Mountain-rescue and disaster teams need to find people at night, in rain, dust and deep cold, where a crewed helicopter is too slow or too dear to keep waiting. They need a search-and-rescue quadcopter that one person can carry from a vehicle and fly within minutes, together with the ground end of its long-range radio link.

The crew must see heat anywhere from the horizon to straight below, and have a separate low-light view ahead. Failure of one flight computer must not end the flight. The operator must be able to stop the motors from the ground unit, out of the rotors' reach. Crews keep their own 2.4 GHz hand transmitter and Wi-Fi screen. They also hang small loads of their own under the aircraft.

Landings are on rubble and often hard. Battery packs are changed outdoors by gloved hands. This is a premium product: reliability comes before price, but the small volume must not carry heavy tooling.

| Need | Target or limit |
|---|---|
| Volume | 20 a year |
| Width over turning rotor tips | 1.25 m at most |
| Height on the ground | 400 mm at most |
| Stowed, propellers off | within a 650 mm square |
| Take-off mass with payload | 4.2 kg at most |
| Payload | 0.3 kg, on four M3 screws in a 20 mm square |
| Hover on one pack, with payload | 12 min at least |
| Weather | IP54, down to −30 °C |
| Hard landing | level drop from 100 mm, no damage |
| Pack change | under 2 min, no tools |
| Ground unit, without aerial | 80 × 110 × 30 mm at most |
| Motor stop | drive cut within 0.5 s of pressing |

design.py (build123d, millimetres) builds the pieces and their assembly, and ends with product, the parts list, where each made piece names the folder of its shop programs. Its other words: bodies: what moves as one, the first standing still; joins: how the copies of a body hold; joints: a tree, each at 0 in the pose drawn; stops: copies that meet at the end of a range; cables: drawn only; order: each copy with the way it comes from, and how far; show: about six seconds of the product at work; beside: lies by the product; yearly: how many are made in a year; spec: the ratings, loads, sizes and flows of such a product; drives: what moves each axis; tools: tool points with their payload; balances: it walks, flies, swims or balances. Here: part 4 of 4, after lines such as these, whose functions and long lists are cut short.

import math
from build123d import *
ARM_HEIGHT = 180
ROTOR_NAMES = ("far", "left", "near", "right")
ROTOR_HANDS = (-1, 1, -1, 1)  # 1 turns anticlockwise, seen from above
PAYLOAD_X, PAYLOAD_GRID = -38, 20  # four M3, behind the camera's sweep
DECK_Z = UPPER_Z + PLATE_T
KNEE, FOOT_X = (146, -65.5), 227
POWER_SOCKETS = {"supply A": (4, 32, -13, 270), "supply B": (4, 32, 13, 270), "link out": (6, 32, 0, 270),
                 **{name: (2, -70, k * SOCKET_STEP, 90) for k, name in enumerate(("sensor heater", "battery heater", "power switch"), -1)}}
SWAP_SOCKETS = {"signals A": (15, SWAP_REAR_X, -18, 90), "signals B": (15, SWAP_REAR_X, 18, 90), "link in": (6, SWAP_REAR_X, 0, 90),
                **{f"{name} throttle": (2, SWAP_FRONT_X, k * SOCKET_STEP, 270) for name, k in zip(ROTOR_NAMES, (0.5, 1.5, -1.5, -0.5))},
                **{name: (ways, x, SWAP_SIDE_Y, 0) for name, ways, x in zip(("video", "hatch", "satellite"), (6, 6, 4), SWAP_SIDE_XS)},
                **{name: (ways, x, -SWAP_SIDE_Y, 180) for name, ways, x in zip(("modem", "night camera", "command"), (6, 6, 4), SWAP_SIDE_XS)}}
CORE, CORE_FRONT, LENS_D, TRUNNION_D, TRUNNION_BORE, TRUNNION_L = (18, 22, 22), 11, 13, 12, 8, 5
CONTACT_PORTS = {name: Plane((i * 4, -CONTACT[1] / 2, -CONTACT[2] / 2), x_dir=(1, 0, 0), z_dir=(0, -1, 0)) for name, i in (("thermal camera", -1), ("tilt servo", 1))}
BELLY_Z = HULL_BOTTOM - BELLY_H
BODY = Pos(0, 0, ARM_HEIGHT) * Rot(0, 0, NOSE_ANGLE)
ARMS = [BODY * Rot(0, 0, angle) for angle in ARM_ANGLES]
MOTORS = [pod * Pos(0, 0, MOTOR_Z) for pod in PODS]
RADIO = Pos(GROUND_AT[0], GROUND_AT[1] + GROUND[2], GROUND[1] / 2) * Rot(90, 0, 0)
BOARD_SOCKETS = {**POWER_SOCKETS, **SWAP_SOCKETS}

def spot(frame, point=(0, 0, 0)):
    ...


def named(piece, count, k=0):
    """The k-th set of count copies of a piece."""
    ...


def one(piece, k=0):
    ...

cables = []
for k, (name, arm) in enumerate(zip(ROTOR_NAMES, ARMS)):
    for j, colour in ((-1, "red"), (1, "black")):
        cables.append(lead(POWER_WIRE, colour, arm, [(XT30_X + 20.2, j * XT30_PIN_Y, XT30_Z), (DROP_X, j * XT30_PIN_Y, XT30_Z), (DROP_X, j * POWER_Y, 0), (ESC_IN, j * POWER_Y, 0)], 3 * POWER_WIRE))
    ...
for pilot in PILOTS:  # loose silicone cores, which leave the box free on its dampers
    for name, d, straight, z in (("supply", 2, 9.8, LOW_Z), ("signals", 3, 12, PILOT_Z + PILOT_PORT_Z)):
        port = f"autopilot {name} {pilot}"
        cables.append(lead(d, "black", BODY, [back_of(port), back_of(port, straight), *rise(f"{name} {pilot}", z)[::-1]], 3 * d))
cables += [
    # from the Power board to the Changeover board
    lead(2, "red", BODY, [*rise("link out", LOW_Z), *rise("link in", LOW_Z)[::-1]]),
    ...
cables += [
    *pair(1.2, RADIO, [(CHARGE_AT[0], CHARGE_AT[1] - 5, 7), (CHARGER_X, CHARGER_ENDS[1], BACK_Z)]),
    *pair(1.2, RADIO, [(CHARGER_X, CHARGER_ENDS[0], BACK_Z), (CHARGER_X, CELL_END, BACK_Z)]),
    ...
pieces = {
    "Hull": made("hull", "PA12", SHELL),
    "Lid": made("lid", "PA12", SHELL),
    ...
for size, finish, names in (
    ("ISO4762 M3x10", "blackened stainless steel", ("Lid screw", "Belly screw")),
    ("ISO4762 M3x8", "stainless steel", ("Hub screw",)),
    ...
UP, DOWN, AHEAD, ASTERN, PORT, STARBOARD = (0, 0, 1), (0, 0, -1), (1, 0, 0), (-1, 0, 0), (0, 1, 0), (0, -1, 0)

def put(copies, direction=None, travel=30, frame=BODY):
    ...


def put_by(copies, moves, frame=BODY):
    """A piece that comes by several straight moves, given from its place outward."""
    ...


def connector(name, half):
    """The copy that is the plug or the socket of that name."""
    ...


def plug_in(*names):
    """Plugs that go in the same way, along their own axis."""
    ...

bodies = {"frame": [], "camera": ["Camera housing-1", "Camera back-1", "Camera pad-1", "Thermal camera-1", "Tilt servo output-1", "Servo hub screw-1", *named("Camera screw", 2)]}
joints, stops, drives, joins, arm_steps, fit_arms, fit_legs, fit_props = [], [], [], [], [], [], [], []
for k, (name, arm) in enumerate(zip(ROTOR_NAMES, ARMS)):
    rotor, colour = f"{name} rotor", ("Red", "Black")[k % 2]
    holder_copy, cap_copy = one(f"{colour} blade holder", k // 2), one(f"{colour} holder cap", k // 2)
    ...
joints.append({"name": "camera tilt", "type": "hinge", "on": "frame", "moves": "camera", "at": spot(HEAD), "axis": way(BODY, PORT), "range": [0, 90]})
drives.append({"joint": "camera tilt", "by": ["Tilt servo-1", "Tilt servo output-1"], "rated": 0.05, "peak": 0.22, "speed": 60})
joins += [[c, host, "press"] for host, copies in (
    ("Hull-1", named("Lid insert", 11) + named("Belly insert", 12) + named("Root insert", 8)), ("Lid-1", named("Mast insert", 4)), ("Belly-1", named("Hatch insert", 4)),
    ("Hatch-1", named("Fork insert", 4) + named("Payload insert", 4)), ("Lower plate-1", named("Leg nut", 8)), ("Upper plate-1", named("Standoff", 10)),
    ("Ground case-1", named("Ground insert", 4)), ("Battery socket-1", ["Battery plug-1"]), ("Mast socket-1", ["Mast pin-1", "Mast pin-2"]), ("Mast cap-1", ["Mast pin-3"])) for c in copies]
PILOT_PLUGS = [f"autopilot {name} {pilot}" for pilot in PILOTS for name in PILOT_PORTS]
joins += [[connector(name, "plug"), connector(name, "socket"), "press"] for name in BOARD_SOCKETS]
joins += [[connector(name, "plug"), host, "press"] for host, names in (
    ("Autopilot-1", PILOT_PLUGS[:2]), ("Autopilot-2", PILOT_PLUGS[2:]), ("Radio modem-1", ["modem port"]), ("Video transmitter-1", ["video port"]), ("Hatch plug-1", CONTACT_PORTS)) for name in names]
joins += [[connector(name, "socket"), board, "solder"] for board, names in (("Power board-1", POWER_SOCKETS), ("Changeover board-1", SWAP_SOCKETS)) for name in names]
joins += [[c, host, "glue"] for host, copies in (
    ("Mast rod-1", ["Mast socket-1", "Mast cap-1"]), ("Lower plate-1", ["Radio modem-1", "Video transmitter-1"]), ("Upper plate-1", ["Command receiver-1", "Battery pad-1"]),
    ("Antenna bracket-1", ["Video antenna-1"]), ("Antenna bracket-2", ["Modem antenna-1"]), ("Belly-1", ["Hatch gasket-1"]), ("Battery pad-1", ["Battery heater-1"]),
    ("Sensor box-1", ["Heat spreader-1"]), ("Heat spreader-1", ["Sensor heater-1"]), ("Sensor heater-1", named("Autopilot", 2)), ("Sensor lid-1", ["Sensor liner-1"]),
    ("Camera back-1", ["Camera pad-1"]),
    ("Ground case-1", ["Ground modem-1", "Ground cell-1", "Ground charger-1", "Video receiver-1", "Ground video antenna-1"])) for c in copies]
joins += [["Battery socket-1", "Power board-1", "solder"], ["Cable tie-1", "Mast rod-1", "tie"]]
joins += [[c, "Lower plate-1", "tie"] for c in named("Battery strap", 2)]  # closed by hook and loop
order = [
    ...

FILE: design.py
    {"group": "upper deck", "steps": [
        put("Upper plate-1"), put(named("Standoff", 10), DOWN), put([one("Tube clamp", 2 * k + 1) for k in range(4)], DOWN), put(named("Upper clamp screw", 8), UP),
        put(named("Damper", 4), UP), put(named("Damper foot screw", 4), DOWN), put("Battery pad-1", DOWN), put("Battery heater-1", DOWN), put("Command receiver-1", UP)]},
    put("@upper deck", UP, 50), put(named("Clamp bolt", 8), UP, 65), put(named("Clamp nut", 8), DOWN), put(named("Upper plate screw", 4) + named("Strap bolt", 4), UP),
    {"group": "power board", "steps": [put("Power board-1"), put(named("Arm power socket", 4) + [connector(name, "socket") for name in POWER_SOCKETS], UP), put("Battery socket-1", DOWN)]},
    {"group": "changeover board", "steps": [put("Changeover board-1"), put([connector(name, "socket") for name in SWAP_SOCKETS], UP)]},
    put("@power board", UP, 50), *[put(one("Arm power plug", k), AHEAD, 8, arm) for k, arm in enumerate(ARMS)], put("@changeover board", UP), put(named("Board screw", 10), UP),
    {"group": "sensor lid", "steps": [put("Sensor lid-1"), put("Sensor liner-1", DOWN)]},
    {"group": "sensor box", "steps": [put("Sensor box-1"), put("Heat spreader-1", UP), put("Sensor heater-1", UP), put(named("Autopilot", 2), UP), plug_in(*PILOT_PLUGS),
                                      put("@sensor lid", UP), put(named("Sensor lid screw", 4), UP)]},
    put("@sensor box", UP), put(named("Damper head screw", 4), UP), plug_in(*BOARD_SOCKETS),
    {"group": "belly", "steps": [put("Belly-1"), put(named("Hatch insert", 4), DOWN), put("Hatch gasket-1", DOWN)]},
    put("Cover gasket-2", DOWN), put("@belly", DOWN, 50), put(named("Belly screw", 12), DOWN),
    *fit_legs,
    {"group": "mast", "steps": [put("Mast socket-1"), put("Mast pin-1", DOWN), put("Mast foot-1", DOWN), put("Mast socket screw-1", DOWN), put("Mast rod-1", UP), put("Mast pin-2", AHEAD)]},
    {"group": "mast head", "steps": [put("Satellite receiver-1"), put("Mast cap-1", DOWN), put(named("Receiver screw", 2), DOWN)]},
    {"group": "lid", "steps": [put("Lid-1"), put(named("Mast insert", 4) + ["Lid grommet-1"], UP), put("Night camera-1", AHEAD), put("Panel nut-2", ASTERN, 25),
                               put("@mast", UP), put(named("Mast screw", 4), UP, 50), put("@mast head", UP), put("Mast pin-3", AHEAD), {"put": ["Cable tie-1"], "in_place": "tied"}]},
    put("Cover gasket-1", UP), put("@lid", UP, 50), put(named("Lid screw", 11), UP),
    {"group": "camera back", "steps": [put("Camera back-1"), put("Camera pad-1", AHEAD)]},
    # A change of pack is these last steps alone: four thumb screws and two straps.
    {"group": "hatch", "steps": [
        put("Hatch-1"), put(named("Fork insert", 4) + named("Payload insert", 4), DOWN), put(named("Belly grommet", 2) + ["Membrane vent-1"], DOWN), put("Panel nut-3", UP),
        put("Camera fork-1", DOWN), put(named("Fork screw", 4), DOWN), put_by(["Camera housing-1"], [(0, TRUNNION_L, 0), (0, 0, -40)]),
        put(["Tilt servo-1", "Tilt servo output-1"], PORT), put(named("Servo screw", 2), PORT), put_by(named("Servo nut", 2), [(0, -3.5, 0), (0, 0, -25)]),
        put("Servo hub screw-1", STARBOARD, 50), put("Thermal camera-1", ASTERN, 40), put("@camera back", ASTERN), put(named("Camera screw", 2), ASTERN),
        put("Hatch plug-1", UP), put(named("Hatch plug screw", 2), UP), plug_in(*CONTACT_PORTS), put(named("Screw keeper", 4), UP)]},
    put(["Battery-1", "Battery plug-1"], DOWN, 70), {"put": named("Battery strap", 2), "in_place": "threaded"}, put("@hatch", DOWN, 40), put(named("Hatch screw", 4), DOWN),
    *fit_props,
    {"group": "ground radio", "steps": [
        put("Ground case-1"), put(["Stop button-1", "Charge socket-1"], DOWN, 20, RADIO), put(["Panel nut-4", "Panel nut-5"], UP, 20, RADIO),
        put(named("Ground insert", 4) + ["Video receiver-1", "Ground video antenna-1", "Ground cell-1", "Ground charger-1", "Ground switch-1"], UP, 30, RADIO),
        put("Ground antenna-1", PORT, 20, RADIO), put("Switch nut-1", DOWN, 10, RADIO), put("Antenna nut-1", STARBOARD, 6, RADIO),
        put(["Ground modem-1", "Ground gasket-1"], UP, 30, RADIO), put("Ground cover-1", UP, 20, RADIO), put(named("Ground screw", 4), UP, 20, RADIO)]},
    put("@ground radio", (1, -1, 0), 200, Location()),
]


def spin(turns):
    return {f"{name} rotor": 360 * turns for name in ROTOR_NAMES}


def fold(angle):
    return {f"{name} blade {j}": -hand * angle for name, hand in zip(ROTOR_NAMES, ROTOR_HANDS) for j in (1, 2)}


product = {
    "name": "Search-and-rescue quadcopter",
    "yearly": 20,
    "pieces": pieces,
    "bodies": bodies,
    "joins": joins,
    "joints": joints,
    "stops": stops,
    "drives": drives,
    "tools": [{"on": "Hatch-1", "at": spot(BODY, (PAYLOAD_X, 0, BELLY_Z)), "payload_kg": 0.3}],
    "balances": True,  # it flies
    "beside": ["Ground case-1"],
    "cables": cables,
    "order": order,
    "show": [{"move": fold(70), "seconds": 0.8}, {"move": {**fold(0), **spin(1)}, "seconds": 1.2},
             {"move": {**spin(5), "camera tilt": 90}, "seconds": 2, "steady": True}, {"move": {**spin(9), "camera tilt": 0}, "seconds": 2, "steady": True}],
    "spec": {
        "grams": 3100 + 120,
        "volts": 22.2, "ip": 54, "hot": {"Battery heater-1": 35, "Sensor heater-1": 40},
        "loads": [*({"on": one("Motor plate", k), "newtons": 24, "way": list(UP), "at": spot(MOTORS[k])} for k in range(2)),  # thrust at peak torque, on a front and a rear arm
                  {"on": "Upper plate-1", "newtons": 100, "way": list(DOWN), "at": spot(BODY, (0, 0, DECK_Z))},  # a landing at 3 g
                  {"on": "Leg-1", "newtons": 90, "way": list(UP), "at": spot(ARMS[0], (FOOT_X, 0, -ARM_HEIGHT))}],  # one leg's share of a level drop from 100 mm
    },
}
